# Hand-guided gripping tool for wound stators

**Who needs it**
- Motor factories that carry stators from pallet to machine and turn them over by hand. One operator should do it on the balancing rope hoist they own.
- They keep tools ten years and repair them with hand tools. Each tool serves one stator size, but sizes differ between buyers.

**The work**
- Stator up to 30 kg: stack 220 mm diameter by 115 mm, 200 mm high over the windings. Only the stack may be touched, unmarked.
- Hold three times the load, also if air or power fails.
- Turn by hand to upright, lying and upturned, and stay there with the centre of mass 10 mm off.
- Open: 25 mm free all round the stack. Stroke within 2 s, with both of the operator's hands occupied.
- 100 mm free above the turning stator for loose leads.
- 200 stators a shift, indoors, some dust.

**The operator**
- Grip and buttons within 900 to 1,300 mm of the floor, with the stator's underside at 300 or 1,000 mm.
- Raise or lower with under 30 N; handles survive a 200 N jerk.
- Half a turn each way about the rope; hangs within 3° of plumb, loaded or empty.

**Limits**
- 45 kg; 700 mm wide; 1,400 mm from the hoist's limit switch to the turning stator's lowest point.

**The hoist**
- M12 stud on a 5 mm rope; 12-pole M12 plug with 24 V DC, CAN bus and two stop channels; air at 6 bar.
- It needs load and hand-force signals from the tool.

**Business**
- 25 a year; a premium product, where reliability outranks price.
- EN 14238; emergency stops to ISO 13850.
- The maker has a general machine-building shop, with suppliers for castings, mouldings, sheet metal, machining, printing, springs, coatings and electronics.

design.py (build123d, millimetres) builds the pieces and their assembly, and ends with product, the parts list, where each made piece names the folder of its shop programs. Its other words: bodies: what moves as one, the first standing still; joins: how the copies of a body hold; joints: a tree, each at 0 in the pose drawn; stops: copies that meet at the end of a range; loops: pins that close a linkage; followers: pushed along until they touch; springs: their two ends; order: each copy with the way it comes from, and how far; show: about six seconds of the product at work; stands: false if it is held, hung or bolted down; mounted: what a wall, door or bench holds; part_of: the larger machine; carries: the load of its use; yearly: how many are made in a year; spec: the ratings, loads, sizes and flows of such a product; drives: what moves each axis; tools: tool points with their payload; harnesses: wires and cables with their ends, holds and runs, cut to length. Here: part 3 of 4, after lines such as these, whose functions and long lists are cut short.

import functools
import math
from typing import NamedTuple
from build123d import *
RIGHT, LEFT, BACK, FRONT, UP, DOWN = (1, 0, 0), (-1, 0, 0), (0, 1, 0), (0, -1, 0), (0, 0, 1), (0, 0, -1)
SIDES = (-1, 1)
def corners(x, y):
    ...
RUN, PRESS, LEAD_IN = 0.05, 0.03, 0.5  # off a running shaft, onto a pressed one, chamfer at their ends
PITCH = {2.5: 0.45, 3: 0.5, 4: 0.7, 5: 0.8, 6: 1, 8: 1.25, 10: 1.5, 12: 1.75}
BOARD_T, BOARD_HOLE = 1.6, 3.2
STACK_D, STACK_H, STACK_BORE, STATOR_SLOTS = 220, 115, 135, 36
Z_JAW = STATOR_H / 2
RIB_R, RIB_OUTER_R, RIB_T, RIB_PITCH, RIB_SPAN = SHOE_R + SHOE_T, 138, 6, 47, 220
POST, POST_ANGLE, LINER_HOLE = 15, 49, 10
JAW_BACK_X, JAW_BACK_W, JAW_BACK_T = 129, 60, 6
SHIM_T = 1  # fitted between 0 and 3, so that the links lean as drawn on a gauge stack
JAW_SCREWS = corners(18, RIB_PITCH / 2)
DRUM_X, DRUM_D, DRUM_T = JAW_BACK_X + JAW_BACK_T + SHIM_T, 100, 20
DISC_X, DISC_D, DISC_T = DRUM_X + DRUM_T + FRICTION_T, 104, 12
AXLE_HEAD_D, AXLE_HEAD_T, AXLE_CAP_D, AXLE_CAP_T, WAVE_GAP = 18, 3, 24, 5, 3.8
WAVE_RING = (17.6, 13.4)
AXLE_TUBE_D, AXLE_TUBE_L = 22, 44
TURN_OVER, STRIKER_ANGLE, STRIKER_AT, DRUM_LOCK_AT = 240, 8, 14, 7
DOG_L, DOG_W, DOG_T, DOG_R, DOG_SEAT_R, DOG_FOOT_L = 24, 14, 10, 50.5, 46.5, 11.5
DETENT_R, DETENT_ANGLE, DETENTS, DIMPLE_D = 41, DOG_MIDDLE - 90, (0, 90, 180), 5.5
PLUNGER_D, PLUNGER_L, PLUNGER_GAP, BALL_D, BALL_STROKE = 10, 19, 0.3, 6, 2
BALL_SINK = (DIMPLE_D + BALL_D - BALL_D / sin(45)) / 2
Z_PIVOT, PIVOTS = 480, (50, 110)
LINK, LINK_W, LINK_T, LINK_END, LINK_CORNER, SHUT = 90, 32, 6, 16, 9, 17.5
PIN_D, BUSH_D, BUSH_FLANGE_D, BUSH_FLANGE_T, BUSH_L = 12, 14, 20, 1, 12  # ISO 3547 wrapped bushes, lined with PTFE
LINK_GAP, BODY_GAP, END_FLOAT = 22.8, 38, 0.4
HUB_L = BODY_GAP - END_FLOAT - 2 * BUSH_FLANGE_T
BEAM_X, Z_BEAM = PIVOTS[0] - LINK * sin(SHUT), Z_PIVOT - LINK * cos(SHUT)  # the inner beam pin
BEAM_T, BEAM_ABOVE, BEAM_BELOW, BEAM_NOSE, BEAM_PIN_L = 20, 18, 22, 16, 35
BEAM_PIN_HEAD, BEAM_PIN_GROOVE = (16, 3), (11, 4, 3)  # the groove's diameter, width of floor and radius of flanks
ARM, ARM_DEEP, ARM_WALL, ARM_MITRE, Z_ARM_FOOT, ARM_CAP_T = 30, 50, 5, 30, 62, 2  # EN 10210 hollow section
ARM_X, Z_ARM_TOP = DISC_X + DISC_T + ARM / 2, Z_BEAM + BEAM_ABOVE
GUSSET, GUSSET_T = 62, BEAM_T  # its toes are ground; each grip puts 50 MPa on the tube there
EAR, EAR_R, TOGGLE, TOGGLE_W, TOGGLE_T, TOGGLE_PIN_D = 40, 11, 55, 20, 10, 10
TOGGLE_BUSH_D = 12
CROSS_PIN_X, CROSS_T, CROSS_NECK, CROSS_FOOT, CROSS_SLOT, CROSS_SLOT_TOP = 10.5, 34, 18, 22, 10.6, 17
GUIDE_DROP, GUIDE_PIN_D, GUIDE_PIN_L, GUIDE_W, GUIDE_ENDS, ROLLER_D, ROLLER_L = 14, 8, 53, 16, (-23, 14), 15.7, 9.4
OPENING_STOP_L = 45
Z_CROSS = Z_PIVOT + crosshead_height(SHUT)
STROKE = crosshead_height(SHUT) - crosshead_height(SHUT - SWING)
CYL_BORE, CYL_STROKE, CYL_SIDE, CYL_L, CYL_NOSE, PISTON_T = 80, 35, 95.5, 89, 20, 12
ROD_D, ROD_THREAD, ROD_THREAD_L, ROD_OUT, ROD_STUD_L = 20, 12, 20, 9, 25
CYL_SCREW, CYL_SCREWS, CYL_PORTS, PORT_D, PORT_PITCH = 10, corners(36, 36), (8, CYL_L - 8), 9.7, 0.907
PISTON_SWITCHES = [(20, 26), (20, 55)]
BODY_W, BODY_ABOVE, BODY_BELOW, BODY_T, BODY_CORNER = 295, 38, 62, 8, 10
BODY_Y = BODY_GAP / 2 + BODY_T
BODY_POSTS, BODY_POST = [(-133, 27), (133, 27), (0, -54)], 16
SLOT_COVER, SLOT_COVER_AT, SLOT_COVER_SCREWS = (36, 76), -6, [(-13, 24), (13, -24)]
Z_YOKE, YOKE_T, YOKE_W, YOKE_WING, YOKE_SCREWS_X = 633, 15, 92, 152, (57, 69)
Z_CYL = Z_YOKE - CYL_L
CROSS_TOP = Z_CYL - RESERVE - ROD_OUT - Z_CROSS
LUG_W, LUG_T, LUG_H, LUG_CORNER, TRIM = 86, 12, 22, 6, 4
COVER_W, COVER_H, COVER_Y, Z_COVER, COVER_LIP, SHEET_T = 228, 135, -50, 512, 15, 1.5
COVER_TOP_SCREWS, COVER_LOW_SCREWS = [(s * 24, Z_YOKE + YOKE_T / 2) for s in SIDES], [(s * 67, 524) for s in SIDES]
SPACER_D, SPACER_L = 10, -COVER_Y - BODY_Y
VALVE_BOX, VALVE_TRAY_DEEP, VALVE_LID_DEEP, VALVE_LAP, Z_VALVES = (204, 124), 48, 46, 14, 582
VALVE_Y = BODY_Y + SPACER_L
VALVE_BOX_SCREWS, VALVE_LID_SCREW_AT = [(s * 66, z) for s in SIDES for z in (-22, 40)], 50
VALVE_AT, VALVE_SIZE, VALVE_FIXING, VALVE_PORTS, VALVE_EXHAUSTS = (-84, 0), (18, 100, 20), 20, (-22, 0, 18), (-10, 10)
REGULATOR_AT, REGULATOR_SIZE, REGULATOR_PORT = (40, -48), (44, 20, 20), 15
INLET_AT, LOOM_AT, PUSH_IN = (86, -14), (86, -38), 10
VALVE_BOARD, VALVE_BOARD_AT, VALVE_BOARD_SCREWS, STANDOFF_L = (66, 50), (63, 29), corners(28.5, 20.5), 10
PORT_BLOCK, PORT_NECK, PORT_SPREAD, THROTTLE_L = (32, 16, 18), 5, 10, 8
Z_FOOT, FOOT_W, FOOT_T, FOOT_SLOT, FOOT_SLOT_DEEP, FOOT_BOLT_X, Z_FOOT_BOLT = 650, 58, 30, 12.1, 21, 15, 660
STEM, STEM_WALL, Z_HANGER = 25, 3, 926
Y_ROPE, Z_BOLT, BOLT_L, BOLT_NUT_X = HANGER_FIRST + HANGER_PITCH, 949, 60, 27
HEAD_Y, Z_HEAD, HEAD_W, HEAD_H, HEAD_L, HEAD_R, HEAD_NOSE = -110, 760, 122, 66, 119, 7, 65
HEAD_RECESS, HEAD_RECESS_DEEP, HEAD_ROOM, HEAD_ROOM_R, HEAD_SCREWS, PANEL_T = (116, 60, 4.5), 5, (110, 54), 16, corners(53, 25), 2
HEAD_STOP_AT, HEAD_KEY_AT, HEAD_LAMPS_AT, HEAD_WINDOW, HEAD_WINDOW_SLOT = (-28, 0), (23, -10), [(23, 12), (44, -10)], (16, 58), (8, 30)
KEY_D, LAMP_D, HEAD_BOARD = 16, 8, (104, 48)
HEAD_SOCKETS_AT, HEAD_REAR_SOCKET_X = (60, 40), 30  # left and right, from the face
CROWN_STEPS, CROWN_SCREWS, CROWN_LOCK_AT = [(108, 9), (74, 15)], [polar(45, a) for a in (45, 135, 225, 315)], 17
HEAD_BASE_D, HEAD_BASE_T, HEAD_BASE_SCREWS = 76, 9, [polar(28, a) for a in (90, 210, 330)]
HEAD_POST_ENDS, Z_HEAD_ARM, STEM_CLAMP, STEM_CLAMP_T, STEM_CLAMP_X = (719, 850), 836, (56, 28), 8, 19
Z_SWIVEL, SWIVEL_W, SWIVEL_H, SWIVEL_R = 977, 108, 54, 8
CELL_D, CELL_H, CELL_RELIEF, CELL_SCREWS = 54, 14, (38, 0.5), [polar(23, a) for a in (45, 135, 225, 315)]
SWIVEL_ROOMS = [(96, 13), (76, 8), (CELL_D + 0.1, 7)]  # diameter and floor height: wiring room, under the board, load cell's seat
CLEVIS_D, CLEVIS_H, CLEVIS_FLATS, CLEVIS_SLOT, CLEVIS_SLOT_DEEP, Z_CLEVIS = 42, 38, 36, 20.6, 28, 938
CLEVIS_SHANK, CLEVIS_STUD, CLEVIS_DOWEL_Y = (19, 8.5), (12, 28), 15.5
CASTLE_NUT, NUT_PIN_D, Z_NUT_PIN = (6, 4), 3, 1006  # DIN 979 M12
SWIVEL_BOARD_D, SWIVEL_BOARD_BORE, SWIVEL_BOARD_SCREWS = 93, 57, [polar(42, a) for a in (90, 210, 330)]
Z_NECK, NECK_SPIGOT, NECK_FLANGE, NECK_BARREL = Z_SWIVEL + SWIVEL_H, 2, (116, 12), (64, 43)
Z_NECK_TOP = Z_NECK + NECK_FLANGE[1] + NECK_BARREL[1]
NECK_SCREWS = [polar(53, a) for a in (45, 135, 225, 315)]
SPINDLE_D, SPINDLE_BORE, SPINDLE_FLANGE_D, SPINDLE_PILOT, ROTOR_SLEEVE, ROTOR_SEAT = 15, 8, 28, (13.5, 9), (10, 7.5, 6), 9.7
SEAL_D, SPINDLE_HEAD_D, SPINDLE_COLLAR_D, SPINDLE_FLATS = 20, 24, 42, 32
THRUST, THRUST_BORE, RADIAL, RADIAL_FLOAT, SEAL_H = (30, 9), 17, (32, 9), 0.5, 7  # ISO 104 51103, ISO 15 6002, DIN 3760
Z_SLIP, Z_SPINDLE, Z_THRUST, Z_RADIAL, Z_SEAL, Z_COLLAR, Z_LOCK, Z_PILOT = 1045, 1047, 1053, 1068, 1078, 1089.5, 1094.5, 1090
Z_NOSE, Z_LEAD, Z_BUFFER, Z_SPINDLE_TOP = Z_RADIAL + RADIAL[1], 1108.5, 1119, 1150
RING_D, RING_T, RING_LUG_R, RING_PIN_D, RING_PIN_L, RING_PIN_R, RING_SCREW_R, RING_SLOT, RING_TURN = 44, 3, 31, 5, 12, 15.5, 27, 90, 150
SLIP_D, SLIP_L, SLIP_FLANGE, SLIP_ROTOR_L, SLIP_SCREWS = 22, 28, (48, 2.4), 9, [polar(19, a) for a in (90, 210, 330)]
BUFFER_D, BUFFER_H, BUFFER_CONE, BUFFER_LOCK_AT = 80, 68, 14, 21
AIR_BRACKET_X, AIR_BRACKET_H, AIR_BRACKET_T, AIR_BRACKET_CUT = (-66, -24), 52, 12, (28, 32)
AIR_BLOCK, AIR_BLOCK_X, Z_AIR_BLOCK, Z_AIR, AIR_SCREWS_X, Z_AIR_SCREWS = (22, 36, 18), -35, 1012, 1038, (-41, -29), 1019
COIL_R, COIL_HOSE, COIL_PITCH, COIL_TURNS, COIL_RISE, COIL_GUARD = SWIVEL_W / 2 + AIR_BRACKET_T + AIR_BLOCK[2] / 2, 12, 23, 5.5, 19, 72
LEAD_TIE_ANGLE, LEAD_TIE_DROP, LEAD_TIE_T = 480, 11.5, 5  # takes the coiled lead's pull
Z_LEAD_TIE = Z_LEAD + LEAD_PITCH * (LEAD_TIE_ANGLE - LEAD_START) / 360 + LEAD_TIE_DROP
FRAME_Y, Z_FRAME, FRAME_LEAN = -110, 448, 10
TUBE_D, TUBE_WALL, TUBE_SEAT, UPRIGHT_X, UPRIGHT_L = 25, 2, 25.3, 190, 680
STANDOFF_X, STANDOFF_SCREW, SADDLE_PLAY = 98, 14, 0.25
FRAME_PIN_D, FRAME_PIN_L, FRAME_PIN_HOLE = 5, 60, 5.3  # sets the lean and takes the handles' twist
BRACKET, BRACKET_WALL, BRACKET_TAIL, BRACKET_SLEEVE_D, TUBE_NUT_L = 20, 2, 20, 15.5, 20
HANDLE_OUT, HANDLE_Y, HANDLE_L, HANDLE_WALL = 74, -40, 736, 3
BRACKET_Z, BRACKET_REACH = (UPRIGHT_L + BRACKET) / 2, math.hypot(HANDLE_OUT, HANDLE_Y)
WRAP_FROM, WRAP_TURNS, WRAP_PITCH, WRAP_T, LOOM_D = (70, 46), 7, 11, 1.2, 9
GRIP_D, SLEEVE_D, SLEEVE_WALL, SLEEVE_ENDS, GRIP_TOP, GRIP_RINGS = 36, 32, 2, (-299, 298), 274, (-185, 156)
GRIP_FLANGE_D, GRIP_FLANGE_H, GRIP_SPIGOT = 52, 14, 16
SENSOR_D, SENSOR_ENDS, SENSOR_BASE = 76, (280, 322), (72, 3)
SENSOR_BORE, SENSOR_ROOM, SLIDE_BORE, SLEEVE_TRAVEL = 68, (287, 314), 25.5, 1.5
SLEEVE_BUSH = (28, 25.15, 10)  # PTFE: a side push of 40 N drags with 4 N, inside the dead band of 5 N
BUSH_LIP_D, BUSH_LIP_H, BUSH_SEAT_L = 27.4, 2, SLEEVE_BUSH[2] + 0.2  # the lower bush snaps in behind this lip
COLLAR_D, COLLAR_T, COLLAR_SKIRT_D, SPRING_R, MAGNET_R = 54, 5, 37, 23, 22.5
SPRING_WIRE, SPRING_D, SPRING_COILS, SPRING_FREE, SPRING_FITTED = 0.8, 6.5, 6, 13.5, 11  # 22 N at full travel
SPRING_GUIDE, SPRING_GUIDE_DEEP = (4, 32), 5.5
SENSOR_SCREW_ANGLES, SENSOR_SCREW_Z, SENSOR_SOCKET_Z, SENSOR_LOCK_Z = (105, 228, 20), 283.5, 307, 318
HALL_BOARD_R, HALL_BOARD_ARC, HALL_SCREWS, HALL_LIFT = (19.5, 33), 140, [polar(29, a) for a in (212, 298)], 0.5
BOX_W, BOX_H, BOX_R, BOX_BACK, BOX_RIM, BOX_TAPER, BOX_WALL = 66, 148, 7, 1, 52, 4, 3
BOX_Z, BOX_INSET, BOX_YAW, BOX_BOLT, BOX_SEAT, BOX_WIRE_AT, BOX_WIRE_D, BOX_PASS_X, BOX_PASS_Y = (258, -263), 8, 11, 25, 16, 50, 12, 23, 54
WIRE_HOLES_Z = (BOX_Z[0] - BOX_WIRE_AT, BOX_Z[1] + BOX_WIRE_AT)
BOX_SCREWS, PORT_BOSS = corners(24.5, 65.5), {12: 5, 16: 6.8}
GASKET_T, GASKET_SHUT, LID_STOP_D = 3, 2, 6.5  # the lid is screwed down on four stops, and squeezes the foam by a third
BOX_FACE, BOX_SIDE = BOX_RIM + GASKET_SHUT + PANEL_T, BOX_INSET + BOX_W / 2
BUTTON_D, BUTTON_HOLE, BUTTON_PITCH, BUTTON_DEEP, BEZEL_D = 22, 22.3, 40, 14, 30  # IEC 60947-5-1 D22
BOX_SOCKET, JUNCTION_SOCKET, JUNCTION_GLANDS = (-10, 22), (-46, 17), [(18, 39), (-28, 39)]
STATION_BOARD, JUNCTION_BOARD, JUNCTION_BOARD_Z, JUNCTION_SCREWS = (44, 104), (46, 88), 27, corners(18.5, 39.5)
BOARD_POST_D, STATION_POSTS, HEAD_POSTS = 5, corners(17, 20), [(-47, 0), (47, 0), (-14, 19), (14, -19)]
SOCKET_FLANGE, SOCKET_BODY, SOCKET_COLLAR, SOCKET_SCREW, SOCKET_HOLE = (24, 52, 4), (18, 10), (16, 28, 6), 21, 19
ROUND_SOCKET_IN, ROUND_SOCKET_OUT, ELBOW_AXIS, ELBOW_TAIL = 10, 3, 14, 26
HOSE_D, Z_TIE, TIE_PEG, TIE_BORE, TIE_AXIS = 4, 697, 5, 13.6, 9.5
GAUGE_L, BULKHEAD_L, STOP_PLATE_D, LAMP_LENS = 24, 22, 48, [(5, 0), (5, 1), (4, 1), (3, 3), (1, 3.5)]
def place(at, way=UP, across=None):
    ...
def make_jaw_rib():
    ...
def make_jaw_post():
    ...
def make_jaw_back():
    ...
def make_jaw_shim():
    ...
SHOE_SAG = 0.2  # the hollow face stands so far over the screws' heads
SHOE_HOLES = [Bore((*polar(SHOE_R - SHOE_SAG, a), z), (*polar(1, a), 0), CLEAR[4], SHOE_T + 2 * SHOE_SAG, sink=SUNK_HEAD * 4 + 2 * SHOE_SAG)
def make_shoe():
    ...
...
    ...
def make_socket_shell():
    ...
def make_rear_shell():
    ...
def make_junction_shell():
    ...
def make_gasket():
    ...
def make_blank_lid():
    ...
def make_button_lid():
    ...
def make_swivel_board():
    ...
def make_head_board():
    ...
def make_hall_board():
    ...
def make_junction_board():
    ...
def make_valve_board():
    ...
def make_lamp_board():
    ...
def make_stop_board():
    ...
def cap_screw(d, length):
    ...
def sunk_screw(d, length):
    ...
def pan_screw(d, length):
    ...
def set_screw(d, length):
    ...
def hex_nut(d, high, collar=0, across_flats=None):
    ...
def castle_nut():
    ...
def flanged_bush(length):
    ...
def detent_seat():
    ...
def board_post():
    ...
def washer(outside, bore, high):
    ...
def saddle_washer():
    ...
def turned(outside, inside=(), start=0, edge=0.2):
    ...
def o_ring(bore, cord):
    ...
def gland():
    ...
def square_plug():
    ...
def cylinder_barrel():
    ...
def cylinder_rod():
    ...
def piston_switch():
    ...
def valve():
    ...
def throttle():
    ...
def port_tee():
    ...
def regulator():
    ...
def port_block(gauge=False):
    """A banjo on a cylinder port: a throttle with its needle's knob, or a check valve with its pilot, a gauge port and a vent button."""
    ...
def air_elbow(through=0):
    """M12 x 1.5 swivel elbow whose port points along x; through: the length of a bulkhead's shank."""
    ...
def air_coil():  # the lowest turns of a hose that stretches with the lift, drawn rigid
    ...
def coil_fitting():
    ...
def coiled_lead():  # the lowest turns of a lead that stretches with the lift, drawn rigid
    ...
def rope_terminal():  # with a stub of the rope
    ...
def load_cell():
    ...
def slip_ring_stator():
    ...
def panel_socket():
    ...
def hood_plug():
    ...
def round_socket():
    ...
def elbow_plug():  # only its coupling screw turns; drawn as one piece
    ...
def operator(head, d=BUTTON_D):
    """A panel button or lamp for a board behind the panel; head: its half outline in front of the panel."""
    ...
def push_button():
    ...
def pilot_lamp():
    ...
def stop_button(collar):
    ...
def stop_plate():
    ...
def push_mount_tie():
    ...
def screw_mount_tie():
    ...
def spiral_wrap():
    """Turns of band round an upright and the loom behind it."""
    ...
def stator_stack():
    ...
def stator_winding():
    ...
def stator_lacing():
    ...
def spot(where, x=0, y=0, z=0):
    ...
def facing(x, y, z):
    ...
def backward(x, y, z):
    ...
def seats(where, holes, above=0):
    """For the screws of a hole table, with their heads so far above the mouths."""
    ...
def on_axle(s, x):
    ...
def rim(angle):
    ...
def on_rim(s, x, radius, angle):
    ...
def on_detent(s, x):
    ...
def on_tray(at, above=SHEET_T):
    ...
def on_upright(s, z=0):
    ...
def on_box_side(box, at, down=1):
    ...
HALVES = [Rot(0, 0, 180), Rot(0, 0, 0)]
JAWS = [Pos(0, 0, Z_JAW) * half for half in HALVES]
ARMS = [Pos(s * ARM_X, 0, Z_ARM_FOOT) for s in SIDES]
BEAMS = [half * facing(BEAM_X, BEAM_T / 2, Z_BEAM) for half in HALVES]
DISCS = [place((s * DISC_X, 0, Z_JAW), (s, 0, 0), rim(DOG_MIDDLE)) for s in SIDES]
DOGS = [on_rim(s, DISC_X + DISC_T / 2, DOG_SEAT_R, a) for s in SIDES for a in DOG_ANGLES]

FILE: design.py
LINKS = [Pos(s * x, 0, Z_PIVOT) * Rot(0, s * SHUT, 0) for s in SIDES for x in PIVOTS]  # inner, then outer
PIVOT_PINS = [facing(s * x, BODY_Y, Z_PIVOT) for s in SIDES for x in PIVOTS]
CHEEKS = [facing(0, LINK_GAP / 2 + LINK_T, 0), backward(0, -LINK_GAP / 2 - LINK_T, 0)]  # rear, then front
CROSS_PINS = [(s * CROSS_PIN_X, 0, Z_CROSS) for s in SIDES]
EAR_PINS = [spot(link, z=EAR) for link in LINKS[::2]]
TOGGLES = [place(a, FRONT, Vector(b) - Vector(a)) * Pos(0, 0, -TOGGLE_T / 2) for a, b in zip(CROSS_PINS, EAR_PINS)]
PLATES = [backward(0, BODY_GAP / 2, Z_PIVOT), facing(0, -BODY_GAP / 2, Z_PIVOT)]  # rear, then front
CYL_PORT_PLACES = [place((0, CYL_SIDE / 2, Z_CYL + z), BACK, RIGHT) for z in CYL_PORTS]
GAUGE = CYL_PORT_PLACES[0] * place((PORT_BLOCK[0] / 2, 0, PORT_NECK + 8), RIGHT)
SWITCHES = [Pos(x, CYL_SIDE / 2 - 4, Z_CYL + z) for x, z in PISTON_SWITCHES]
TRAY, VALVE_COVER = on_tray((0, 0), 0), facing(0, VALVE_Y + VALVE_TRAY_DEEP + VALVE_LID_DEEP - VALVE_LAP, Z_VALVES)
PORT_A, PORT_B = [on_tray(VALVE_AT) * Pos(0, -z, VALVE_SIZE[2]) for z in VALVE_PORTS[1:]]
INLET = facing(INLET_AT[0], VALVE_Y, Z_VALVES + INLET_AT[1])

STEM_TIE = facing(0, -STEM / 2, Z_TIE)
ROPE = Pos(0, Y_ROPE, 0)
LEAD_SOCKET = ROPE * place((SPINDLE_FLATS / 2, 0, Z_LEAD), RIGHT, BACK)
LEAD_TIE = ROPE * Rot(0, 0, LEAD_TIE_ANGLE) * place((BUFFER_D / 2, 0, Z_LEAD_TIE), RIGHT, BACK)
AIR_Y = Y_ROPE - SWIVEL_W / 2
OUTLET = place((AIR_BLOCK_X - AIR_BLOCK[0] / 2, Y_ROPE - COIL_R, Z_AIR), LEFT, DOWN)
Z_CELL = Z_SWIVEL + SWIVEL_ROOMS[2][1]

HEAD = Pos(0, HEAD_Y, Z_HEAD)
HEAD_FACE, HEAD_REAR = HEAD * facing(0, HEAD_RECESS_DEEP - PANEL_T - HEAD_NOSE, 0), HEAD * backward(0, HEAD_TAIL, 0)
CROWN, HEAD_BASE = HEAD * Pos(0, 0, HEAD_H / 2), HEAD * Pos(0, 0, -HEAD_H / 2 - HEAD_BASE_T)
BEHIND_PANEL, BEHIND_BUTTONS = Pos(0, 0, -PANEL_T) * Rot(0, 180, 0), Pos(0, 0, -PANEL_T - BUTTON_DEEP) * Rot(0, 180, 0)

FRAME = Pos(0, FRAME_Y, Z_FRAME) * Rot(-FRAME_LEAN, 0, 0)
STANDOFFS = [place((s * STANDOFF_X, FRAME_Y, Z_FRAME), RIGHT, BACK) for s in SIDES]
BRACKETS = [FRAME * place((s * UPRIGHT_X, 0, z), UP, (s * HANDLE_OUT, HANDLE_Y, 0)) for s in SIDES for z in (BRACKET_Z, -BRACKET_Z)]
CLAMP_CAPS = [bracket * Pos(BRACKET_REACH, 0, 0) for bracket in BRACKETS] + [standoff * Rot(0, 0, 180) for standoff in STANDOFFS]
PLAIN_HANDLE, HANDLE = [FRAME * Pos(s * (UPRIGHT_X + HANDLE_OUT), HANDLE_Y, 0) for s in SIDES]
SENSOR, HALL = HANDLE * Pos(0, 0, SENSOR_ENDS[0]), HANDLE * Pos(0, 0, SENSOR_ROOM[0] + HALL_LIFT)
SENSOR_SOCKET = HANDLE * backward(0, SENSOR_D / 2, SENSOR_SOCKET_Z)
SPRINGS = [HANDLE * Pos(s * SPRING_R, 0, z) for z in (SENSOR_ROOM[0], SENSOR_ROOM[1] - SPRING_FITTED) for s in SIDES]
WRAPS = [FRAME * Pos(s * UPRIGHT_X, 0, z) for s, z in zip(SIDES, WRAP_FROM)]

# Upper left, upper right, lower left, lower right; then the two that face backward
BOXES = [on_upright(s, z) * place((0, 0, 0), way, (-s, 0, 0)) for z, way in ((BOX_Z[0], FRONT), (BOX_Z[1], FRONT), (BOX_Z[0], BACK)) for s in SIDES]
PANELS = [on_upright(s, z) * facing(-s * BOX_INSET, -BOX_FACE, 0) for z in BOX_Z for s in SIDES] + [box * Pos(BOX_INSET, 0, BOX_FACE) for box in BOXES[4:]]
# From the top: enable, grip lamp, float | stop, release, grip | enable, grip lamp, float | grip, release, stop
# The jaws move only while enable and grip, or enable and release, are held: one button for each hand
STATIONS = [("Black button", "Blue lamp", "Red button"), ("Stop button", "Black button", "Black button"), ("Black button", "Blue lamp", "Black button"), ("Black button", "Black button", "Stop button")]
DEVICES = [(name, k, PANELS[k] * Pos(0, BUTTON_PITCH * (1 - row), 0)) for k, station in enumerate(STATIONS) for row, name in enumerate(station)]
PANEL_BOARDS = [(panel * BEHIND_BUTTONS, STATION_POSTS) for panel in PANELS[:4]] + [(HEAD_FACE * BEHIND_BUTTONS, HEAD_POSTS)]
BOARD_POSTS = [board * Pos(x, y) for board, posts in PANEL_BOARDS for x, y in posts]
GROMMETS = [on_upright(s, z) * facing(0, -BOX_SEAT, 0) for z in WIRE_HOLES_Z for s in SIDES] + [box * Pos(BOX_PASS_X, -s * BOX_PASS_Y, BOX_BACK + BOX_WALL) for box, s in zip(BOXES, SIDES)]
GLANDS = [on_box_side(BOXES[5], at) for at in JUNCTION_GLANDS]
# Left rear box and junction box, with 5 poles; right upper box and valve box, with 8
ROUND_SOCKETS = [on_box_side(BOXES[4], BOX_SOCKET), on_box_side(BOXES[5], JUNCTION_SOCKET, -1), on_box_side(BOXES[1], BOX_SOCKET), facing(LOOM_AT[0], VALVE_Y, Z_VALVES + LOOM_AT[1])]
# Swivel left and right, head left, right and rear
HOODS = [
    *(place((s * SWIVEL_W / 2, Y_ROPE, Z_SWIVEL + SWIVEL_H / 2), (s, 0, 0), FRONT) for s in SIDES),
    *(HEAD * place((s * HEAD_W / 2, back - HEAD_NOSE, 0), (s, 0, 0), BACK) for s, back in zip(SIDES, HEAD_SOCKETS_AT)),
    HEAD * place((HEAD_REAR_SOCKET_X, HEAD_TAIL + HEAD_LID_T, 0), BACK, UP),
]


def devices(kind):
    return [where for name, _, where in DEVICES if name == kind]


def copies(piece, places):
    return [where * piece for where in places]


if __name__ == "__main__":
    toggle_pin, spacer = make_toggle_pin(), make_spacer()
    assembly = Compound(children=[
        Pos(0, 0, Z_JAW) * stator_stack(),  # Stator stack-1
        Pos(0, 0, Z_JAW) * stator_winding(),  # Stator winding-1
        *copies(stator_lacing(), [Pos(0, 0, Z_JAW) * Rot(turn, 0, 180 / STATOR_SLOTS) for turn in (0, 180)]),  # Stator lacing

        *copies(make_jaw_back(), [jaw * place((JAW_BACK_X, 0, 0), RIGHT, BACK) for jaw in JAWS]),  # Jaw back
        *copies(make_jaw_shim(), [jaw * place((DRUM_X - SHIM_T, 0, 0), RIGHT, BACK) for jaw in JAWS]),  # Jaw shim
        *copies(make_jaw_rib(), [jaw * Pos(0, 0, k * RIB_PITCH - RIB_T / 2) for jaw in JAWS for k in (-1, 0, 1)]),  # Jaw rib
        *copies(make_jaw_post(), [jaw * Rot(0, 0, a) * Pos(RIB_R, 0, z) for jaw in JAWS for z, a in corners(RIB_PITCH / 2, POST_ANGLE)]),  # Jaw post
        *copies(make_shoe(), JAWS),  # Shoe
        *copies(make_liner(), JAWS),  # Liner
        *copies(sunk_screw(4, 12), [seat for jaw in JAWS for seat in seats(jaw, SHOE_HOLES, -SHOE_SAG)]),  # Shoe screw
        *copies(cap_screw(8, 20), [jaw * place((JAW_BACK_X, y, z), LEFT) for jaw in JAWS for y, z in JAW_SCREWS]),  # Jaw screw
        *copies(make_drum(), [on_axle(s, DRUM_X) for s in SIDES]),  # Drum
        *copies(make_axle(), [on_axle(s, DRUM_X) for s in SIDES]),  # Axle
        *copies(set_screw(6, 12), [on_rim(s, DRUM_X + DRUM_LOCK_AT, (PIN_D + PRESS) / 2 + 12, 0) for s in SIDES]),  # Drum set screw
        *copies(cap_screw(6, 10), [on_rim(s, DRUM_X + STRIKER_AT, DRUM_D / 2, STRIKER_ANGLE) for s in SIDES]),  # Striker screw
        *copies(make_friction_ring(), [place((s * (DRUM_X + DRUM_T), 0, Z_JAW), (s, 0, 0), rim(DETENT_ANGLE)) for s in SIDES]),  # Friction ring
        *copies(turned([(PLUNGER_D, PLUNGER_L)], [(BALL_D + 0.1, 12), (5, PLUNGER_L - 12)], edge=0.3), [on_detent(s, DISC_X - PLUNGER_GAP) for s in SIDES]),  # Detent plunger
        *copies(Sphere(BALL_D / 2), [on_detent(s, DISC_X + BALL_SINK - BALL_D / 2) for s in SIDES]),  # Detent ball
        *copies(washer(*WAVE_RING, WAVE_GAP), [on_axle(s, DRUM_X + AXLE_L - WAVE_GAP) for s in SIDES]),  # Wave washer
        *copies(make_axle_cap(), [on_axle(s, DRUM_X + AXLE_L) for s in SIDES]),  # Axle cap
        *copies(sunk_screw(6, 16), [on_axle(s, DRUM_X + AXLE_L + AXLE_CAP_T) for s in SIDES]),  # Axle screw

        *copies(make_arm_tube(), ARMS),  # Arm tube
        *copies(make_arm_cap(), [Pos(s * ARM_X, 0, Z_ARM_TOP) for s in SIDES]),  # Arm cap
        *copies(make_arm_foot(), [arm * Rot(-ARM_MITRE, 0, 0) * Pos(0, 0, -ARM_CAP_T) for arm in ARMS]),  # Arm foot
        *copies(make_beam(), BEAMS),  # Beam
        *copies(make_gusset(), [half * place((ARM_X - ARM / 2, GUSSET_T / 2, Z_BEAM - BEAM_BELOW), FRONT, LEFT) for half in HALVES]),  # Gusset
        *copies(make_disc(), DISCS),  # Disc
        *copies(detent_seat(), [seat for disc in DISCS for seat in seats(disc, SEAT_HOLES)]),  # Detent seat
        *copies(make_axle_tube(), [on_axle(s, DISC_X) for s in SIDES]),  # Axle tube
        *copies(flanged_bush(BUSH_L), [place((s * x, 0, Z_JAW), (s * out, 0, 0)) for s in SIDES for x, out in ((DISC_X, -1), (DISC_X + AXLE_TUBE_L, 1))]),  # Axle bush
        *copies(make_stop_dog(), DOGS),  # Stop dog
        *copies(cap_screw(5, 16), [dog * Pos(0, 0, DOG_T) for dog in DOGS]),  # Dog screw
        *copies(make_beam_pin(), [link * facing(0, 0, -LINK) for link in LINKS]),  # Beam pin
        *copies(set_screw(5, 12), [seat for beam in BEAMS for seat in seats(beam, BEAM_LOCKS, 12 + BEAM_PIN_GROOVE[0] / 2 - BEAM_BELOW)]),  # Beam set screw

        *copies(make_inner_cheek(), [link * cheek for link in LINKS[::2] for cheek in CHEEKS]),  # Inner cheek
        *copies(make_outer_cheek(), [link * cheek for link in LINKS[1::2] for cheek in CHEEKS]),  # Outer cheek
        *copies(make_link_hub(), [link * facing(0, 0, 0) for link in LINKS]),  # Link hub
        *copies(flanged_bush(BUSH_L), [link * place((0, s * HUB_L / 2, 0), (0, s, 0)) for link in LINKS for s in (1, -1)]),  # Hub bush
        *copies(flanged_bush(LINK_T + BUSH_FLANGE_T), [link * cheek * Pos(0, -LINK, LINK_T) for link in LINKS for cheek in CHEEKS]),  # Link bush
        *copies(make_pivot_pin(), PIVOT_PINS),  # Pivot pin
        *copies(cap_screw(4, 10), [seat for pin in PIVOT_PINS for seat in seats(pin, PIVOT_PIN_HOLES)]),  # Pivot screw
        *copies(toggle_pin, [facing(*at) for at in EAR_PINS + CROSS_PINS]),  # Toggle pin
        *copies(make_toggle(), TOGGLES),  # Toggle
        *copies(washer(TOGGLE_BUSH_D, TOGGLE_PIN_D, TOGGLE_T), [toggle * Pos(x, 0) for toggle in TOGGLES for x in (0, TOGGLE)]),  # Toggle bush
        facing(0, 0, Z_CROSS) * make_crosshead(),  # Crosshead-1
        facing(0, 0, Z_CROSS - GUIDE_DROP) * make_guide_pin(),  # Guide pin-1
        *copies(make_roller(), [place((0, s * (CROSS_T + END_FLOAT) / 2, Z_CROSS - GUIDE_DROP), (0, s, 0)) for s in (1, -1)]),  # Roller
        Pos(0, 0, Z_CROSS + CROSS_TOP) * cylinder_rod(),  # Cylinder rod-1
        Pos(0, 0, Z_CROSS + CROSS_SLOT_TOP + ROD_STUD_L) * set_screw(ROD_THREAD, ROD_STUD_L),  # Rod stud-1
        Pos(0, 0, Z_CYL) * cylinder_barrel(),  # Cylinder barrel-1
        *copies(piston_switch(), SWITCHES),  # Piston switch
        *copies(cap_screw(CYL_SCREW, 30), [Pos(x, y, Z_YOKE + YOKE_T) for x, y in CYL_SCREWS]),  # Cylinder screw

        PLATES[0] * make_rear_plate(),  # Rear plate-1
        PLATES[1] * make_front_plate(),  # Front plate-1
        *copies(make_body_post(), [Pos(x, 0, Z_PIVOT + z) for x, z in BODY_POSTS]),  # Body post
        *copies(sunk_screw(6, 16), [plate * Pos(x, y, BODY_T) for plate in PLATES for x, y in BODY_POSTS]),  # Body screw
        place((0, 0, Z_CROSS - STROKE - GUIDE_DROP - GUIDE_PIN_D / 2 - OPENING_STOP_L), DOWN) * set_screw(6, OPENING_STOP_L),  # Opening stop-1
        place((0, 0, Z_PIVOT - BODY_BELOW), DOWN, BACK) * hex_nut(6, 3),  # Opening stop nut-1
        *copies(make_slot_cover(), [plate * Pos(0, SLOT_COVER_AT, BODY_T) for plate in PLATES]),  # Slot cover
        *copies(pan_screw(4, 8), [plate * Pos(x, y + SLOT_COVER_AT, BODY_T + SHEET_T) for plate in PLATES for x, y in SLOT_COVER_SCREWS]),  # Slot cover screw
        Pos(0, 0, Z_YOKE) * make_yoke(),  # Yoke-1
        *copies(cap_screw(6, 20), [plate * Pos(x, y, BODY_T) for plate in PLATES for x, y in YOKE_SCREWS]),  # Yoke screw
        Pos(0, COVER_Y - SHEET_T, Z_COVER) * make_cover(),  # Cover-1
        *copies(pan_screw(4, 10), [facing(x, COVER_Y - SHEET_T, z) for x, z in COVER_TOP_SCREWS]),  # Cover screw
        *copies(spacer, [facing(x, -BODY_Y, z) for x, z in COVER_LOW_SCREWS] + [on_tray(at, -SPACER_L) for at in VALVE_BOX_SCREWS]),  # Spacer
        *copies(pan_screw(4, 30), [facing(x, COVER_Y - SHEET_T, z) for x, z in COVER_LOW_SCREWS] + [on_tray(at) for at in VALVE_BOX_SCREWS]),  # Spacer screw

        TRAY * make_valve_tray(),  # Valve tray-1
        VALVE_COVER * make_valve_lid(),  # Valve lid-1

        *copies(turned([(5.4, 0.9), (7.9, 2)], [(4, 2.9)], -0.9, 0.1), [TRAY * place(h.at, h.along) * Pos(0, 0, SHEET_T) for h in TRAY_SIDE_HOLES]),  # Clinch nut
        *copies(pan_screw(4, 8), seats(VALVE_COVER, LID_SIDE_HOLES)),  # Valve lid screw
        on_tray(VALVE_AT) * valve(),  # Valve-1
        *copies(turned([(5, 5), (9, 12)], start=-5), [on_tray(VALVE_AT) * place((VALVE_SIZE[0] / 2, z, VALVE_SIZE[2] / 2), RIGHT) for z in VALVE_EXHAUSTS]),  # Silencer
        PORT_A * throttle(),  # Throttle-1
        PORT_B * port_tee(),  # Port tee-1
        on_tray(REGULATOR_AT) * regulator(),  # Regulator-1
        *copies(pan_screw(4, 8), [facing(x, VALVE_Y, Z_VALVES + z) for x, z in VALVE_FIXINGS]),  # Valve screw
        CYL_PORT_PLACES[0] * port_block(gauge=True),  # Check valve-1
        CYL_PORT_PLACES[1] * port_block(),  # Port throttle-1
        GAUGE * turned([(5, 5), (14, GAUGE_L)], start=-5, edge=0.5),  # Pressure switch-1
        INLET * air_elbow(BULKHEAD_L),  # Air inlet-1
        *copies(washer(4.2, 3, STANDOFF_L), [on_tray(at, 0) for at in VALVE_STANDOFFS]),  # Board standoff
        on_tray(VALVE_BOARD_AT, STANDOFF_L) * make_valve_board(),  # Valve board-1
        *copies(pan_screw(3, 6), [on_tray(at, STANDOFF_L + BOARD_T) for at in VALVE_STANDOFFS]),  # Valve board screw

        Pos(0, 0, Z_FOOT) * make_stem_foot(),  # Stem foot-1
        Pos(0, 0, Z_FOOT + FOOT_T) * make_stem(),  # Stem-1
        Pos(0, 0, Z_HANGER) * make_hanger(),  # Hanger-1
        STEM_TIE * push_mount_tie(),  # Stem tie-1
        *copies(washer(16, 8.4, 1.6), [facing(s * FOOT_BOLT_X, -FOOT_T / 2, Z_FOOT_BOLT) for s in SIDES]),  # Foot washer
        *copies(cap_screw(8, 45), [facing(s * FOOT_BOLT_X, -FOOT_T / 2 - 1.6, Z_FOOT_BOLT) for s in SIDES]),  # Foot bolt
        *copies(hex_nut(8, 6.8, 2.4), [backward(s * FOOT_BOLT_X, FOOT_T / 2, Z_FOOT_BOLT) for s in SIDES]),  # Foot nut
        *copies(set_screw(6, 35), [place((s * (FOOT_BOLT_X + 4 + 35), 0, Z_FOOT_BOLT), (s, 0, 0)) for s in SIDES]),  # Trim screw
        *copies(hex_nut(6, 5.2), [place((s * LUG_W / 2, 0, Z_FOOT_BOLT), (s, 0, 0)) for s in SIDES]),  # Trim nut

        Pos(0, HEAD_Y, HEAD_POST_ENDS[0]) * make_head_post(),  # Head post-1
        place((0, HEAD_Y, Z_HEAD_ARM), UP, BACK) * make_head_arm(),  # Head arm-1
        *copies(make_stem_clamp(), [facing(0, -STEM / 2, Z_HEAD_ARM), backward(0, STEM / 2, Z_HEAD_ARM)]),  # Stem clamp
        *copies(cap_screw(6, 50), [facing(s * STEM_CLAMP_X, -STEM / 2 - STEM_CLAMP_T, Z_HEAD_ARM) for s in SIDES]),  # Stem clamp bolt
        *copies(hex_nut(6, 5.2, 1.8), [backward(s * STEM_CLAMP_X, STEM / 2 + STEM_CLAMP_T, Z_HEAD_ARM) for s in SIDES]),  # Stem clamp nut
        Pos(0, HEAD_Y, HEAD_POST_ENDS[1]) * turned([(TUBE_D - 2 * TUBE_WALL, 10), (TUBE_D, 3)], start=-10, edge=1),  # Post cap-1
        HEAD * make_head_housing(),  # Head housing-1
        CROWN * make_head_crown(),  # Head crown-1
        HEAD_BASE * make_head_base(),  # Head base-1
        *copies(sunk_screw(4, 16), seats(CROWN, CROWN_HOLES[:-1]) + seats(HEAD_BASE, HEAD_BASE_HOLES)),  # Crown screw
        CROWN * backward(0, TUBE_D / 2 + 20, CROWN_LOCK_AT) * set_screw(6, 20),  # Crown set screw-1
        HEAD_FACE * Pos(0, 0, -PANEL_T) * make_head_panel(),  # Head panel-1
        HEAD_FACE * make_head_window(),  # Head window-1
        HEAD_REAR * make_head_lid(),  # Head lid-1
        *copies(pan_screw(3, 8), seats(HEAD, HEAD_FACE_HOLES, PANEL_T) + seats(HEAD, HEAD_REAR_HOLES, HEAD_LID_T)),  # Head screw
        HEAD_FACE * Pos(*HEAD_STOP_AT) * stop_button(BEZEL_D),  # Head stop button-1
        HEAD_FACE * Pos(*HEAD_KEY_AT) * operator([(10, 0), (10, 2), (7, 3), (6, 5), (3, 6)], KEY_D),  # Mode key-1
        HEAD_FACE * Pos(*HEAD_KEY_AT) * BEHIND_PANEL * hex_nut(KEY_D, 3, across_flats=19),  # Mode key nut-1
        HEAD_FACE * Pos(*HEAD_LAMPS_AT[0]) * operator(LAMP_LENS, LAMP_D),  # Green lamp-1
        HEAD_FACE * Pos(*HEAD_LAMPS_AT[1]) * operator(LAMP_LENS, LAMP_D),  # Amber lamp-1
        HEAD_FACE * BEHIND_BUTTONS * make_head_board(),  # Head board-1

        ROPE * Pos(0, 0, Z_CLEVIS) * make_clevis(),  # Clevis-1
        place((-CLEVIS_FLATS / 2, Y_ROPE, Z_BOLT), LEFT) * washer(20, 10.5, 2),  # Cross bolt washer-1
        place((-CLEVIS_FLATS / 2 - 2, Y_ROPE, Z_BOLT), LEFT) * cap_screw(10, BOLT_L),  # Cross bolt-1
        place((CLEVIS_FLATS / 2, Y_ROPE, Z_BOLT), RIGHT) * washer(13, 10.2, BOLT_NUT_X - CLEVIS_FLATS / 2),  # Cross bolt sleeve-1
        place((BOLT_NUT_X, Y_ROPE, Z_BOLT), RIGHT) * hex_nut(10, 8.4, 3),  # Cross bolt nut-1
        ROPE * Pos(0, CLEVIS_DOWEL_Y, Z_CLEVIS + CLEVIS_H - 7) * turned([(5, 12)], edge=0.5),  # Clevis dowel-1
        ROPE * Pos(0, 0, Z_SWIVEL) * make_swivel_housing(),  # Swivel housing-1
        ROPE * Pos(0, 0, Z_CELL) * load_cell(),  # Load cell-1
        *copies(sunk_screw(4, 16), seats(ROPE * Pos(0, 0, Z_SWIVEL), CELL_HOLES)),  # Cell screw
        ROPE * Pos(0, 0, Z_CELL + CELL_H) * castle_nut(),  # Clevis nut-1
        ROPE * place((0, 0, Z_NUT_PIN), RIGHT) * turned([(NUT_PIN_D, 18)], start=-9),  # Clevis nut pin-1
        ROPE * Pos(0, 0, Z_SWIVEL + SWIVEL_ROOMS[0][1]) * make_swivel_board(),  # Swivel board-1
        *copies(pan_screw(3, 8), [ROPE * Pos(x, y, Z_SWIVEL + SWIVEL_ROOMS[0][1] + BOARD_T) for x, y in SWIVEL_BOARD_SCREWS]),  # Swivel board screw
        ROPE * Pos(0, 0, Z_NECK) * make_swivel_neck(),  # Swivel neck-1
        *copies(cap_screw(5, 25), [ROPE * Pos(x, y, Z_NECK + NECK_FLANGE[1]) for x, y in NECK_SCREWS]),  # Neck screw
        ROPE * Pos(0, 0, Z_SPINDLE) * make_spindle(),  # Spindle-1
        ROPE * Pos(0, 0, Z_NOSE) * make_spindle_head(),  # Spindle head-1
        ROPE * place((-SPINDLE_FLATS / 2, 0, Z_LOCK), LEFT) * cap_screw(4, 12),  # Spindle lock screw-1
        ROPE * Pos(0, RING_PIN_R, Z_COLLAR - RING_T) * turned([(RING_PIN_D, RING_PIN_L)], edge=0.5),  # Stop ring pin-1
        ROPE * Pos(0, 0, Z_NECK_TOP) * make_stop_ring(),  # Stop ring-1
        ROPE * Pos(0, RING_SCREW_R, Z_NECK_TOP) * cap_screw(5, 12),  # Stop ring screw-1
        ROPE * Pos(0, 0, Z_THRUST) * washer(THRUST[0] - 0.4, THRUST_BORE, THRUST[1] / 3),  # Thrust shaft washer-1
        ROPE * Pos(0, 0, Z_THRUST + THRUST[1] / 3) * washer(THRUST[0], THRUST_BORE + 1, THRUST[1] * 2 / 3),  # Thrust housing washer-1
        ROPE * Pos(0, 0, Z_RADIAL) * washer(20.4, SPINDLE_D, RADIAL[1]),  # Radial inner ring-1
        ROPE * Pos(0, 0, Z_RADIAL) * washer(RADIAL[0], 20.4, RADIAL[1]),  # Radial outer ring-1
        ROPE * Pos(0, 0, Z_SEAL) * turned([(RADIAL[0], SEAL_H)], [(SEAL_D + 8, SEAL_H - 2), (SEAL_D, 2)]),  # Shaft seal-1
        ROPE * Pos(0, 0, Z_SLIP) * slip_ring_stator(),  # Slip ring stator-1
        ROPE * Pos(0, 0, Z_SLIP) * turned([(SPINDLE_BORE - 0.2, 19.8 + SLIP_ROTOR_L)], start=-19.8),  # Slip ring rotor-1
        ROPE * Pos(0, 0, Z_SPINDLE + LEAD_IN) * washer(*ROTOR_SLEEVE),  # Rotor sleeve-1
        *copies(pan_screw(3, 8), [ROPE * place((x, y, Z_SLIP - SLIP_FLANGE[1]), DOWN) for x, y in SLIP_SCREWS]),  # Slip ring screw
        ROPE * Pos(0, 0, Z_BUFFER) * make_rope_buffer(),  # Rope buffer-1
        ROPE * backward(0, (SPINDLE_HEAD_D - 0.1) / 2 + 20, Z_BUFFER + BUFFER_LOCK_AT) * set_screw(6, 20),  # Buffer set screw-1
        ROPE * Pos(0, 0, Z_SPINDLE_TOP) * rope_terminal(),  # Rope terminal-1
        ROPE * Pos(0, 0, Z_SPINDLE_TOP) * hex_nut(12, 6),  # Rope nut-1
        LEAD_SOCKET * round_socket(),  # Lead socket-1
        LEAD_SOCKET * elbow_plug(),  # Lead plug-1
        ROPE * Pos(0, 0, Z_LEAD) * coiled_lead(),  # Coiled lead-1
        LEAD_TIE * screw_mount_tie(),  # Lead tie-1
        LEAD_TIE * Pos(0, 0, LEAD_TIE_T) * pan_screw(4, 16),  # Lead tie screw-1
        facing(0, AIR_Y, Z_SWIVEL) * make_air_bracket(),  # Air bracket-1
        facing(AIR_BLOCK_X, AIR_Y - AIR_BRACKET_T, Z_AIR_BLOCK) * make_air_block(),  # Air block-1
        *copies(cap_screw(4, 35), [facing(x, AIR_Y - AIR_BRACKET_T - AIR_BLOCK[2], Z_AIR_SCREWS) for x in AIR_SCREWS_X]),  # Air block screw
        OUTLET * air_elbow(),  # Air elbow-1
        ROPE * Pos(0, 0, Z_AIR) * coil_fitting(),  # Coil fitting-1
        ROPE * Pos(0, 0, Z_AIR) * air_coil(),  # Air coil-1

        *copies(make_upright(), [on_upright(s) for s in SIDES]),  # Upright
        FRAME * make_crossbar(),  # Crossbar-1
        *copies(make_frame_standoff(), STANDOFFS),  # Frame standoff
        *copies(turned([(FRAME_PIN_D, FRAME_PIN_L)], start=-FRAME_PIN_L / 2, edge=0.5), [standoff * place((TUBE_D / 2, 0, 0), RIGHT) for standoff in STANDOFFS]),  # Frame pin
        *copies(sunk_screw(6, 25), [PLATES[1] * place((x, y, 0), DOWN) for x, y in STANDOFF_SCREWS]),  # Standoff screw
        *copies(make_bracket(), BRACKETS[:3]),  # Bracket
        BRACKETS[3] * make_bolted_bracket(),  # Bolted bracket-1
        BRACKETS[3] * Pos(0, 0, BRACKET / 2) * make_tube_nut(),  # Tube nut-1
        BRACKETS[3] * make_bracket_sleeve(),  # Bracket sleeve-1
        BRACKETS[3] * place((0, 0, -BRACKET / 2), DOWN) * cap_screw(10, 35),  # Bracket bolt-1
        *copies(square_plug(), [bracket * place((-BRACKET_TAIL, 0, 0), LEFT, UP) for bracket in BRACKETS]),  # Bracket plug
        *copies(make_clamp_seat(), [cap * Rot(0, 0, 180) for cap in CLAMP_CAPS[:4]]),  # Clamp seat
        *copies(make_clamp_cap(), CLAMP_CAPS),  # Clamp cap
        *copies(cap_screw(5, 25), [seat for cap in CLAMP_CAPS for seat in seats(cap, CLAMP_CAP_HOLES[2:4])]),  # Clamp screw
        *copies(make_handle(), [PLAIN_HANDLE, HANDLE]),  # Handle
        *copies(spiral_wrap(), WRAPS),  # Spiral wrap

        HANDLE * Pos(0, 0, SLEEVE_ENDS[0]) * make_sleeve(),  # Sleeve-1
        HANDLE * Pos(0, 0, SLEEVE_ENDS[0]) * make_grip(),  # Grip-1
        HANDLE * Pos(0, 0, SLEEVE_ENDS[0]) * make_grip_flange(),  # Grip flange-1
        *copies(o_ring(GRIP_D - 1, 1.5), [HANDLE * Pos(0, 0, z) for z in GRIP_RINGS]),  # Grip ring
        HANDLE * Pos(0, 0, SLEEVE_ENDS[1]) * make_sleeve_collar(),  # Sleeve collar-1
        HANDLE * Pos(0, -MAGNET_R, SLEEVE_ENDS[1]) * turned([(6, 3)]),  # Magnet-1
        *copies(washer(*SLEEVE_BUSH), [HANDLE * Pos(0, 0, z) for z in (SLEEVE_ENDS[0] - GRIP_FLANGE_H + BUSH_LIP_H, SENSOR_ROOM[1] - SLEEVE_TRAVEL - SLEEVE_BUSH[2])]),  # Sleeve bush
        *copies(make_lower_spring(), SPRINGS[:2]),  # Lower spring
        *copies(make_spring(), SPRINGS[2:]),  # Spring
        *copies(turned([SPRING_GUIDE], edge=0.4), [HANDLE * Pos(s * SPRING_R, 0, SENSOR_ROOM[0] - SPRING_GUIDE_DEEP) for s in SIDES]),  # Spring guide
        SENSOR * make_sensor_housing(),  # Sensor housing-1
        SENSOR * make_sensor_base(),  # Sensor base-1
        *copies(pan_screw(3, 8), seats(SENSOR, SENSOR_HOUSING_HOLES[:3])),  # Sensor screw
        *copies(set_screw(5, 20), seats(SENSOR, SENSOR_HOUSING_HOLES[3:5], 20 - (SENSOR_D - TUBE_D) / 2)),  # Sensor set screw
        SENSOR_SOCKET * turned([(8, 5), (11, 3), (8, 7)], start=-5),  # Sensor socket-1
        HALL * make_hall_board(),  # Hall board-1
        *copies(washer(6, 2.7, HALL_LIFT), [HALL * Pos(x, y, -HALL_LIFT) for x, y in HALL_SCREWS]),  # Hall washer
        *copies(cap_screw(2.5, 6), [HALL * Pos(x, y, BOARD_T) for x, y in HALL_SCREWS]),  # Hall screw

        BOXES[0] * make_upper_shell(),  # Upper shell-1
        BOXES[1] * make_socket_shell(),  # Socket shell-1
        BOXES[2] * make_left_lower_shell(),  # Left lower shell-1
        BOXES[3] * make_right_lower_shell(),  # Right lower shell-1
        BOXES[4] * make_rear_shell(),  # Rear shell-1
        BOXES[5] * make_junction_shell(),  # Junction shell-1
        *copies(cap_screw(5, 40), [box * Pos(0, s * BOX_BOLT, BOX_SEAT) for box in BOXES[:4] for s in SIDES]),  # Box bolt
        *copies(saddle_washer(), [box * place((0, s * BOX_BOLT, 0), DOWN, RIGHT) for box in BOXES[2:4] for s in SIDES]),  # Saddle washer
        *copies(hex_nut(5, 4.7, 1.5), [box * place((0, s * BOX_BOLT, -BOX_SEAT), DOWN) for box in BOXES[:4] for s in SIDES]),  # Box nut
        *copies(turned([(13, 1.5), (BOX_WIRE_D, 8), (14, 1.5)], [(9, 11)], -9.5, 0.4), GROMMETS),  # Grommet
        *copies(make_gasket(), [panel * Pos(0, 0, -PANEL_T - GASKET_T) for panel in PANELS]),  # Gasket
        *copies(make_button_lid(), [panel * Pos(0, 0, -PANEL_T) for panel in PANELS[:4]]),  # Button lid
        *copies(make_blank_lid(), [panel * Pos(0, 0, -PANEL_T) for panel in PANELS[4:]]),  # Blank lid
        *copies(pan_screw(3.5, 16), [panel * Pos(x, y) for panel in PANELS for x, y in BOX_SCREWS]),  # Lid screw
        *copies(push_button(), devices("Black button")),  # Black button
        *copies(push_button(), devices("Red button")),  # Red button
        *copies(pilot_lamp(), devices("Blue lamp")),  # Blue lamp
        *copies(stop_button(BUTTON_D + 0.2), devices("Stop button")),  # Stop button
        *copies(stop_plate(), devices("Stop button")),  # Stop plate
        *copies(washer(28, BUTTON_D, 5), [where * BEHIND_PANEL for where in [d[2] for d in DEVICES] + [HEAD_FACE * Pos(*HEAD_STOP_AT)]]),  # Button nut
        *copies(make_lamp_board(), [PANELS[0] * BEHIND_BUTTONS, PANELS[2] * BEHIND_BUTTONS]),  # Lamp board
        *copies(make_stop_board(), [PANELS[1] * BEHIND_BUTTONS, PANELS[3] * Rot(0, 0, 180) * BEHIND_BUTTONS]),  # Stop board
        *copies(board_post(), BOARD_POSTS),  # Board post
        *copies(pan_screw(3, 6), [post * Pos(0, 0, BOARD_T) for post in BOARD_POSTS]),  # Board screw
        BOXES[5] * Pos(BOX_INSET, 0, JUNCTION_BOARD_Z) * make_junction_board(),  # Junction board-1
        *copies(pan_screw(2.9, 9.5), [BOXES[5] * Pos(BOX_INSET + x, y, JUNCTION_BOARD_Z + BOARD_T) for x, y in JUNCTION_SCREWS]),  # Junction screw

        *copies(gland(), GLANDS),  # Gland
        *copies(round_socket(), ROUND_SOCKETS[:2]),  # Loom socket
        *copies(round_socket(), ROUND_SOCKETS[2:]),  # Round socket
        *copies(hex_nut(12, 3, across_flats=15), [*(where * place((0, 0, -PORT_BOSS[12]), DOWN, RIGHT) for where in GLANDS), on_tray(INLET_AT)]),  # Gland nut
        *copies(hex_nut(16, 3, across_flats=19), [*(where * place((0, 0, -PORT_BOSS[16]), DOWN, RIGHT) for where in ROUND_SOCKETS[:3]), on_tray(LOOM_AT)]),  # Socket nut
        *copies(elbow_plug(), ROUND_SOCKETS[:2]),  # Loom plug
        *copies(elbow_plug(), ROUND_SOCKETS[2:]),  # Elbow plug
        *copies(panel_socket(), HOODS),  # Panel socket
        *copies(sunk_screw(3, 10), [hood * Pos(0, s * SOCKET_SCREW, SOCKET_FLANGE[2]) for hood in HOODS for s in SIDES]),  # Socket screw
        *copies(hood_plug(), HOODS),  # Hood plug
    ])


# ======== Pieces, bodies and joins
YELLOW, GREY, ZINC, BLACK = "#dcb90a paint", "#b4b8bc paint", "zinc steel", "black plastic"
S235, S355, ALLOY, BRONZE, ALU, ALU_SHEET, POM = "mild steel S235", "structural steel S355", "alloy steel 42CrMo4", "phosphor bronze", "aluminium 6061-T6", "aluminium 5052-H32", "acetal (POM)"
MADE = [
    (S235, YELLOW, ["Jaw back", "Jaw rib", "Jaw post", "Arm cap", "Arm foot", "Gusset", "Stop dog", "Body post", "Head post", "Head arm", "Bracket", "Bolted bracket"]),
    (S355, YELLOW, ["Arm tube", "Beam", "Disc", "Axle tube", "Inner cheek", "Outer cheek", "Rear plate", "Front plate", "Stem foot", "Stem", "Hanger", "Stem clamp", "Upright", "Crossbar", "Bracket sleeve", "Tube nut", "Clamp seat", "Clamp cap"]),
    ("steel DC01", YELLOW, ["Cover", "Slot cover"]),
    (S235, "blackened steel", ["Shoe"]),
    (S235, ZINC, ["Axle cap", "Crosshead", "Link hub", "Jaw shim", "Stop ring"]),
    (S355, ZINC, ["Toggle"]),
    (ALLOY, "blackened steel", ["Axle", "Beam pin", "Pivot pin", "Toggle pin", "Guide pin", "Spindle", "Spindle head"]),
    (ALLOY, ZINC, ["Clevis"]),
    (BRONZE, "bronze", ["Roller"]),
    (ALU, YELLOW, ["Drum", "Yoke", "Frame standoff"]),
    (ALU, "aluminium", ["Spacer", "Head housing", "Head crown", "Swivel housing", "Air bracket", "Air block", "Handle", "Sleeve", "Sensor base"]),
    (ALU, "#232326 paint", ["Swivel neck", "Sensor housing"]),
    (ALU_SHEET, GREY, ["Valve tray", "Valve lid"]),
    (ALU_SHEET, "#d2d4e0 paint", ["Head panel", "Head lid", "Button lid", "Blank lid"]),
    (POM, BLACK, ["Head base"]),
    ("phenolic laminate", BLACK, ["Grip flange", "Sleeve collar"]),
    (POM, "#c8b414 plastic", ["Rope buffer"]),
    ("PA12", "#dcb90a plastic", ["Left lower shell", "Right lower shell", "Upper shell", "Socket shell", "Rear shell", "Junction shell"]),
    ("rubber NBR", "black rubber", ["Liner", "Grip"]),
    ("foam", "black rubber", ["Gasket"]),  # closed-cell EPDM
    ("PTFE", "#6b4226 plastic", ["Friction ring"]),  # the brown, bronze-filled grade
    ("acrylic", "#8c1c1c plastic", ["Head window"]),
    ("spring steel", "steel", ["Spring", "Lower spring"]),
    ("FR4", "green plastic", ["Swivel board", "Head board", "Hall board", "Junction board", "Valve board", "Lamp board", "Stop board"]),
]
STANDARD = {
    "ISO4762 M2.5x6": ["Hall screw"], "ISO4762 M4x10": ["Pivot screw"], "ISO4762 M4x12": ["Spindle lock screw"], "ISO4762 M4x35": ["Air block screw"],
    "ISO4762 M5x12": ["Stop ring screw"], "ISO4762 M5x16": ["Dog screw"], "ISO4762 M5x25": ["Neck screw", "Clamp screw"], "ISO4762 M5x40": ["Box bolt"],
    "ISO4762 M6x10": ["Striker screw"], "ISO4762 M6x20": ["Yoke screw"], "ISO4762 M6x50": ["Stem clamp bolt"],
    "ISO4762 M8x20": ["Jaw screw"], "ISO4762 M8x45": ["Foot bolt"], "ISO4762 M10x30": ["Cylinder screw"], "ISO4762 M10x35": ["Bracket bolt"], "ISO4762 M10x60": ["Cross bolt"],
    "ISO10642 M3x10": ["Socket screw"], "ISO10642 M4x12": ["Shoe screw"], "ISO10642 M4x16": ["Crown screw", "Cell screw"],
    "ISO10642 M6x16": ["Axle screw", "Body screw"], "ISO10642 M6x25": ["Standoff screw"],
    "ISO7045 M3x6": ["Valve board screw", "Board screw"], "ISO7045 M3x8": ["Head screw", "Swivel board screw", "Slip ring screw", "Sensor screw"],
    "ISO7045 M4x8": ["Slot cover screw", "Valve lid screw", "Valve screw"], "ISO7045 M4x10": ["Cover screw"], "ISO7045 M4x16": ["Lead tie screw"], "ISO7045 M4x30": ["Spacer screw"],
    "ISO4026 M5x12": ["Beam set screw"], "ISO4026 M5x20": ["Sensor set screw"], "ISO4026 M6x12": ["Drum set screw"], "ISO4026 M6x20": ["Crown set screw", "Buffer set screw"], "ISO4026 M6x35": ["Trim screw"], "ISO4026 M6x45": ["Opening stop"], "ISO4026 M12x25": ["Rod stud"],
    "TAPPING 2.9x9.5": ["Junction screw"], "TAPPING 3.5x16": ["Lid screw"],
    "ISO4032 M6": ["Trim nut"], "ISO4035 M6": ["Opening stop nut"], "ISO4035 M12": ["Rope nut"],
    "ISO7040 M5": ["Box nut"], "ISO7040 M6": ["Stem clamp nut"], "ISO7040 M8": ["Foot nut"], "ISO7040 M10": ["Cross bolt nut"], "CLINCH M4": ["Clinch nut"], "STANDOFF M3x10": ["Board standoff"],
    "ISO7089 M8": ["Foot washer"], "ISO7089 M10": ["Cross bolt washer"], "NYLON M2.5": ["Hall washer"],
    "ISO2338 4x32": ["Spring guide"], "BEARING 6002": ["Radial inner ring", "Radial outer ring"],
    "ORING 35x1.5": ["Grip ring"], "MAGNET 6x3": ["Magnet"], "GLAND M12": ["Gland"],
}


def thread(d, pitch, start, end, male=False):
    start, end = ([0, 0, p] if isinstance(p, (int, float)) else list(p) for p in (start, end))
    return {"male": male, "d": d, "pitch": pitch, "from": start, "to": end}


def unit(name, material, finish, grams, *threads, **more):
    return {"bought": name, "material": material, "finish": finish, "grams": grams, "threads": list(threads), **more}


CYLINDER, THRUST_BEARING, SLIP_RING = "compact double-acting air cylinder ISO 21287 80 x 35, 10 bar, magnetic piston", "thrust ball bearing 51103", "capsule slip ring 12 x 2 A"
STATOR, COIL = "wound stator 220 x 115", "PU spiral air hose 12 x 8 with swivel nut and spring guard"
PLUNGER, LEAD = "spring ball plunger M10 x 19, ball 6, stroke 2, 24 to 45 N", "PUR spiral cable 5 x 2 x 0.25 with a moulded M12 angled coupling, 12 poles"
SOCKET_THREADS = thread(16, 1.5, 0, -ROUND_SOCKET_IN, True), thread(12, 1, ROUND_SOCKET_OUT, ROUND_SOCKET_OUT - 9)
PLUG_THREAD = thread(12, 1, ROUND_SOCKET_OUT, ROUND_SOCKET_OUT - 7, True)
BUTTON_THREAD = thread(BUTTON_D, 1, -1, -12, True)
UNITS = {
    "Stator stack": unit(STATOR, "steel", "#4a4a4e paint", 16700, prop=True),
    "Stator winding": unit(STATOR, "copper", "#7a3524 paint", 8500, prop=True),
    "Stator lacing": unit(STATOR, "polyester", "#c9bd96 plastic", 8, prop=True),
    "Cylinder barrel": unit(CYLINDER, "aluminium", "aluminium", 1100, *(thread(CYL_SCREW, PITCH[CYL_SCREW], (x, y, CYL_L), (x, y, CYL_L - 18)) for x, y in CYL_SCREWS), *(thread(PORT_D, PORT_PITCH, (0, CYL_SIDE / 2, z), (0, CYL_SIDE / 2 - 9, z)) for z in CYL_PORTS)),
    "Cylinder rod": unit(CYLINDER, "steel", "chrome", 350, thread(ROD_THREAD, PITCH[ROD_THREAD], 0, ROD_THREAD_L)),
    "Link bush": unit("PTFE-lined flanged bush ISO 3547 12 x 14 x 7", "bronze", "blackened steel", 3),
    "Hub bush": unit("PTFE-lined flanged bush ISO 3547 12 x 14 x 12", "bronze", "blackened steel", 5),
    "Axle bush": unit("PTFE-lined flanged bush ISO 3547 12 x 14 x 12", "bronze", "blackened steel", 5),
    "Toggle bush": unit("PTFE-lined bush ISO 3547 10 x 12 x 10", "bronze", "blackened steel", 3),
    "Sleeve bush": unit("plain bush of filled PTFE 25 x 28 x 10", "PTFE", BLACK, 2),
    "Wave washer": unit("crest-to-crest wave spring washer with shim ends, for bore 18 and shaft 13, wire 0.3, free height 5.7, 90 N at 3.8", "spring steel", "steel", 2),
    "Detent plunger": unit(PLUNGER, "steel", "blackened steel", 7, thread(PLUNGER_D, PITCH[PLUNGER_D], 0, PLUNGER_L, True)),
    "Detent ball": unit(PLUNGER, "steel", "chrome", 1),
    "Detent seat": unit("ball button 8 x 6 for spring plungers, hardened and ground", "hardened steel", "steel", 2),
    "Piston switch": unit("reed switch 24 V for a 4 mm cylinder slot, 6 mm span, with clamp screw and leads", "plastic", BLACK, 1),
    "Valve": unit(
        "5/3 solenoid valve, internally piloted from 2 bar, spring-centred, centre exhausted, 2 x 24 V 1 W, M5 and 4 mm push-in ports", "aluminium", "aluminium", 95,
        *(thread(4, 0.7, (0, s * VALVE_FIXING, 0), (0, s * VALVE_FIXING, 8)) for s in SIDES),
        *(thread(5, 0.8, (VALVE_SIZE[0] / 2, z, VALVE_SIZE[2] / 2), (VALVE_SIZE[0] / 2 - 6, z, VALVE_SIZE[2] / 2)) for z in VALVE_EXHAUSTS),
        *(thread(5, 0.8, (0, -z, VALVE_SIZE[2]), (0, -z, VALVE_SIZE[2] - 6)) for z in VALVE_PORTS[1:]),
    ),
    "Throttle": unit("screw-in one-way needle throttle M5, meter-in, 4 mm push-in", "brass", "chrome", 8, thread(5, 0.8, 0, -5, True)),
    "Silencer": unit("exhaust silencer M5", "brass", "brass", 4, thread(5, 0.8, 0, -5, True)),
    "Regulator": unit("miniature pressure regulator 1 to 8 bar, 4 mm push-in ports", "plastic", BLACK, 35, *(thread(4, 0.7, (s * REGULATOR_PORT, 0, 0), (s * REGULATOR_PORT, 0, 8)) for s in SIDES)),
    "Check valve": unit("pilot-operated check valve, banjo G1/8, with gauge port and manual vent", "aluminium", "aluminium", 35, thread(PORT_D, PORT_PITCH, 0, -7, True), thread(5, 0.8, (PORT_BLOCK[0] / 2, 0, PORT_NECK + 8), (PORT_BLOCK[0] / 2 - 7, 0, PORT_NECK + 8))),
    "Port tee": unit("swivel Y fitting M5, 4 mm push-in", "brass", "chrome", 8, thread(5, 0.8, 0, -5, True)),
    "Port throttle": unit("one-way needle throttle, banjo G1/8, meter-in, 4 mm push-in", "aluminium", "aluminium", 28, thread(PORT_D, PORT_PITCH, 0, -7, True)),
    "Pressure switch": unit("pressure switch M5, 24 V, closes at 5 bar, with leads", "brass", "brass", 20, thread(5, 0.8, 0, -5, True)),
    "Air inlet": unit("bulkhead elbow M12x1.5, 4 mm push-in", "brass", "chrome", 30, thread(12, 1.5, 0, -BULKHEAD_L, True)),
    "Air elbow": unit("swivel elbow M12x1.5, 4 mm push-in", "brass", "chrome", 24, thread(12, 1.5, 0, -8, True)),
    "Gland nut": unit("gland lock nut M12x1.5", "brass", "chrome", 2, thread(12, 1.5, 0, 3)),
    "Socket nut": unit("socket lock nut M16x1.5", "brass", "chrome", 3, thread(16, 1.5, 0, 3)),
    "Air coil": unit(COIL, "TPU", "#232c8c plastic", 190),
